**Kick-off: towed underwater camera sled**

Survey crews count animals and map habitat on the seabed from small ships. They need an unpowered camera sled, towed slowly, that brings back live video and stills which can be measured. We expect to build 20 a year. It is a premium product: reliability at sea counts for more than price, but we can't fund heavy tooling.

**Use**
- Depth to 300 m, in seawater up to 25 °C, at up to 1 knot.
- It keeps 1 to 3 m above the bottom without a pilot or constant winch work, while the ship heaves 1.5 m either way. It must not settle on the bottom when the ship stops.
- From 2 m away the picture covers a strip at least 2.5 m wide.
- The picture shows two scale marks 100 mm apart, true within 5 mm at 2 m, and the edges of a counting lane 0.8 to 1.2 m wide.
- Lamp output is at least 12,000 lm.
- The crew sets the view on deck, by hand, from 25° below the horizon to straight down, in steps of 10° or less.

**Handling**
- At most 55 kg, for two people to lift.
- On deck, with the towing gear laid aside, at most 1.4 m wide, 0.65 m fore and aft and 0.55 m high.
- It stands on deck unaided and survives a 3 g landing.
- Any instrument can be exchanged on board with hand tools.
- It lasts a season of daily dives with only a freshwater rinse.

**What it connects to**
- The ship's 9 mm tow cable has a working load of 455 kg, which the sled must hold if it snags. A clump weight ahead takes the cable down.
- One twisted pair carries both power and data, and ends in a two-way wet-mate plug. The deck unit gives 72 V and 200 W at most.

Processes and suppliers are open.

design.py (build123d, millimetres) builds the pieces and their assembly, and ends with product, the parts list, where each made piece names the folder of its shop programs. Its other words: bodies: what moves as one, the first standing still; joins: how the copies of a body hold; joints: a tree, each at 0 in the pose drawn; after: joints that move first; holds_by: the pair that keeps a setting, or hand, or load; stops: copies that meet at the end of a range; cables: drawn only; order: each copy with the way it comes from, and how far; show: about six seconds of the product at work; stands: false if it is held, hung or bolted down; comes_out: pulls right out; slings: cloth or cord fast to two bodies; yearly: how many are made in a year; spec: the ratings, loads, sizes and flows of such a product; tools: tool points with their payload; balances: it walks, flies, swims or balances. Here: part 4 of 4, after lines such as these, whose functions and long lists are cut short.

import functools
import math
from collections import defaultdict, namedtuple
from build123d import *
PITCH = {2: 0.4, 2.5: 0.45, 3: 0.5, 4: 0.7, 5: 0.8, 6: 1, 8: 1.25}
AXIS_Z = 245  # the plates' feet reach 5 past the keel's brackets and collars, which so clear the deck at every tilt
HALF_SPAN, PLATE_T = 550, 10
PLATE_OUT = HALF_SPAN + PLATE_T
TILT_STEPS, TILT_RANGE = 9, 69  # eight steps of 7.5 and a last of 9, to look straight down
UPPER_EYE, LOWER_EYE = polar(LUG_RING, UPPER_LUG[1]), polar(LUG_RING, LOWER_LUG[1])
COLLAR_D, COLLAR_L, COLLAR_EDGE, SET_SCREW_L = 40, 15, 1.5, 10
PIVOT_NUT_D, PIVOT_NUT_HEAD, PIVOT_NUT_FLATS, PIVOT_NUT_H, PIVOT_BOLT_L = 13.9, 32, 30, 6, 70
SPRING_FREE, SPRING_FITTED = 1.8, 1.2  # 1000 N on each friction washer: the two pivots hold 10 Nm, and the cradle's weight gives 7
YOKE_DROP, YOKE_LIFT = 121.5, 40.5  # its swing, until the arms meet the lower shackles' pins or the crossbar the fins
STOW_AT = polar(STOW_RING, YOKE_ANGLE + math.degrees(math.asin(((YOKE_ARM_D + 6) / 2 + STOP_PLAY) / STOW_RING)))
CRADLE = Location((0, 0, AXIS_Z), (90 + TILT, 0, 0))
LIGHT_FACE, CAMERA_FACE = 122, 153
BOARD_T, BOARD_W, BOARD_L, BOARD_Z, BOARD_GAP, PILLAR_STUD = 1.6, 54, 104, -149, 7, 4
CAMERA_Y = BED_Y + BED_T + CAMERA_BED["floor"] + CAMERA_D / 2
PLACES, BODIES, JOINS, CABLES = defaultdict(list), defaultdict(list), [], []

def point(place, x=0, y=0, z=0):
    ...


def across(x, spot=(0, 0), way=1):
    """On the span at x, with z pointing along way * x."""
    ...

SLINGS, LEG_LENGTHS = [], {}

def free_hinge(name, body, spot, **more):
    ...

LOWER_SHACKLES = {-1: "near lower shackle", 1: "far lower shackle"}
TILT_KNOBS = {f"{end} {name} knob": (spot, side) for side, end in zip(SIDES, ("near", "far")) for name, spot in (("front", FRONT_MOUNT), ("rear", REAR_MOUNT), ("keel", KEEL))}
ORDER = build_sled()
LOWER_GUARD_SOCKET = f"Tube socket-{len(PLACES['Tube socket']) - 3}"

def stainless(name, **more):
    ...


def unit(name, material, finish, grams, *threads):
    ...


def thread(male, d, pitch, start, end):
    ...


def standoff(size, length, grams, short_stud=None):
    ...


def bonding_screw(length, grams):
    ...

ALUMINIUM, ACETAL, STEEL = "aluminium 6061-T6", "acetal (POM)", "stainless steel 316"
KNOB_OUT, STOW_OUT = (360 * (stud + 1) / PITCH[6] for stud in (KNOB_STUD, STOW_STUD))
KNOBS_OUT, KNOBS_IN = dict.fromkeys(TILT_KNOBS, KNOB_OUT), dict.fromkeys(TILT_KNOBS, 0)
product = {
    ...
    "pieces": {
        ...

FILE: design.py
        "Yoke bush": unit("flanged plain bush 12 x 14 x 15, flange 20, plastic", ACETAL, "#c9b995 plastic", 1.1),
        "Friction washer": unit("fibre friction washer 14.2 x 40 x 2", "phenolic laminate", "#5a4632 plastic", 3),
        "Disc spring": stainless(f"disc spring DIN 2093 B, 28 x 14.2 x 1, stainless, {SPRING_FREE} high when free, 1000 N", grams=3.6),
        "Dowel": unit("solid glass-fibre epoxy dowel 4 x 19, G10", "FR4", "#b9c29a plastic", 0.45),
        "Stop pin": stainless("slotted spring pin ISO 8752 6 x 18, A4", grams=2.5),
        "Set screw": stainless("nylon-tipped set screw M5 x 10, A4", grams=1.1, threads=[thread(True, 5, PITCH[5], 0, -SET_SCREW_L)]),  # the tip spares the tubes' coat
        "Aiming screw": stainless("ISO4026 M2x6"),
        "Pivot bolt": stainless(f"ISO7380 M8x{PIVOT_BOLT_L}"),
        "Bolt M8x30": stainless("ISO4017 M8x30"),
        "Bolt M6x25": stainless("ISO4017 M6x25"),
        "Washer M8": stainless("ISO7089 M8"),
        "Washer M14": stainless("ISO7089 M14"),
        "Washer M6": stainless("large washer ISO7093 M6, 18 x 1.6, A4", grams=2.8),
        "Lock nut M5": stainless("ISO7040 M5"),
        "Lock nut M6": stainless("ISO7040 M6"),
        "Lock nut M8": stainless("ISO7040 M8"),
        "Screw M2x5": stainless("ISO4762 M2x5"),
        "Screw M2x8": stainless("ISO4762 M2x8"),
        "Screw M2x10": stainless("ISO4762 M2x10"),
        "Screw M2.5x5": stainless("ISO4762 M2.5x5"),
        "Screw M2.5x8": stainless("ISO4762 M2.5x8"),
        "Screw M2.5x16": stainless("ISO4762 M2.5x16"),
        "Bezel bonding screw": bonding_screw(12, 0.7),
        "Cap bonding screw": bonding_screw(20, 1),
        "Screw M3x6": stainless("ISO4762 M3x6"),
        "Screw M3x10": stainless("ISO4762 M3x10"),
        "Screw M3x12": stainless("ISO4762 M3x12"),
        "Screw M4x20": stainless("ISO4762 M4x20"),
        "Screw M5x16": stainless("ISO4762 M5x16"),
        "Screw M5x20": stainless("ISO4762 M5x20"),
        "Screw M5x30": stainless("ISO4762 M5x30"),
        "Standoff M2x10": standoff(2, 10, 1.1),
        "Standoff M2.5x5": standoff(2.5, 5, 0.9),
        "Standoff M3x7": standoff(3, BOARD_GAP, 1.4, PILLAR_STUD),
        "Standoff M3x25": standoff(3, 25, 5.4),
        "Standoff M3x30": standoff(3, 30, 6.4),
    },
    "bodies": {"frame": BODIES["frame"], **BODIES},
    "joins": JOINS,  # screws in metal that have no lock nut or spring washer go in with threadlocker; the anodes and the camera's bonding screws go into bare threads with conductive zinc paste instead
    "joints": [
        # 21 to 90 below the horizon; the six knobs come out, and go back in through any of ten sets of index holes
        {"name": "tilt", "type": "hinge", "on": "frame", "moves": "cradle", "at": [0, 0, AXIS_Z], "axis": [1, 0, 0], "range": [0, TILT_RANGE], "after": KNOBS_OUT,
         "holds_by": [BODIES["near keel knob"][0], "End plate-1"]},
        free_hinge("chain yoke", "yoke", (0, 0), range=[-YOKE_DROP, YOKE_LIFT], after={"stow knob": STOW_OUT}),
        {"name": "stow knob", "type": "screw", "on": "frame", "moves": "stow knob", "at": list(across(HALF_SPAN, STOW_AT).position), "axis": [-1, 0, 0], "pitch": PITCH[6],
         "range": [0, STOW_OUT], "comes_out": True},  # it is taken out for the launch
        *[{"name": name, "type": "screw", "on": "cradle", "moves": name, "at": list(across(side * PLATE_OUT, spot).position), "axis": [side, 0, 0], "pitch": PITCH[6],
           "range": [0, KNOB_OUT], "comes_out": True} for name, (spot, side) in TILT_KNOBS.items()],
        free_hinge("bridle", "bridle", UPPER_EYE, slack=True),
        *[free_hinge(body, body, LOWER_EYE, slack=True) for body in LOWER_SHACKLES.values()],
    ],
    "stops": [
        {"joint": "tilt", "at": 0, "between": ["Tilt arm-1", LOWER_GUARD_SOCKET]}, {"joint": "tilt", "at": TILT_RANGE, "between": ["Tilt arm-1", "Stop pin-1"]},
        {"joint": "chain yoke", "at": YOKE_LIFT, "between": ["Crossbar-1", "Centre fin-1"]}],
    # Supply: 72 V, 2.8 A at most, from the deck unit on the tow cable's twisted pair, with the data on the same pair, to the tether plug.
    #   The pair's loop may have 7 ohm for full light (410 m of 2.1 mm2); on a longer cable the controller reads the sag of the line and dims the lights.
    #   The deck unit holds the isolator, the stop button and the lasers' key switch; the sled has no motor or brake.
    # Power board: 5 A fuse, the modem's two coupling capacitors, choke, a transistor that blocks a reversed pair, surge clamp, 72 to 24 V converter (8 A),
    #   24 to 5 V converter (2 A) and a 4 A fuse for each port. The three ports are alike, so any Y lead may take any of them.
    # 24 V, RS-485 and strobe: port and starboard Y leads, each to one light (2.5 A) and one line laser (0.13 A); a third Y lead to the dot lasers (0.1 A).
    #   The control board terminates and biases the RS-485 pair, and clamps it at the link plug. Each light's current is measured on its shunt, and dimmed steadily from 2.9 A to nothing, without pulsing.
    #   The thermal switch on each heat sink lies in its driver's 24 V supply and opens at 65 C, whatever the controller does.
    #   The image sensor's strobe output fires the lights that are armed, while all its rows are open. The lasers don't hear the strobe: each has its own address,
    #   is dark at power-up, and burns only while its command is repeated. The line lasers get theirs only with the key turned and below 2 m of water.
    # 5 V and data: link lead to the control board, which feeds the image sensor by a ribbon and the depth and temperature sensor by a lead, and senses tilt and roll.
    #   Video, commands and recordings pass through the line modem, at about 60 Mbit/s, so the housing stays shut.
    "cables": CABLES,
    "slings": SLINGS,
    "order": ORDER,
    "show": [
        {"light": True, "seconds": 0.5},
        {"move": {**KNOBS_OUT, "stow knob": STOW_OUT}, "seconds": 1},
        {"move": {"tilt": TILT_RANGE, "chain yoke": -55}, "seconds": 2},
        {"move": KNOBS_IN, "seconds": 0.8},
        {"move": {"chain yoke": 25}, "seconds": 1.2},
        {"move": {"chain yoke": -20}, "seconds": 0.8},
    ],
    "balances": True,  # it floats upright: its centre of buoyancy lies 50 above its centre of mass
    "stands": False,  # at work it flies on its bridle with the yoke hanging below it; on deck it rests on its end plates
    "tools": [{"on": "Camera port-1", "at": list(point(CRADLE, 0, CAMERA_Y, CAMERA_FACE)), "payload_kg": 0}],
    "spec": {
        "grams": 49700, "volts": 72, "watts": 200, "ip": 68,
        "loads": [  # on the near side; the far side bears the same
            {"on": "Upper lug-1", "newtons": 4460, "way": [0.57, -1, 0.14]}, {"on": "Lower lug-1", "newtons": 4460, "way": [0.57, -1, 0.49]},  # snagged, with the tow cable's 455 kg on that leg alone
            {"on": "Eye bolt-1", "newtons": 300, "way": [0, 0.5, -1]}],  # the 12 kg drag chain is caught, and its 60 kg weak link is about to part
    },
}
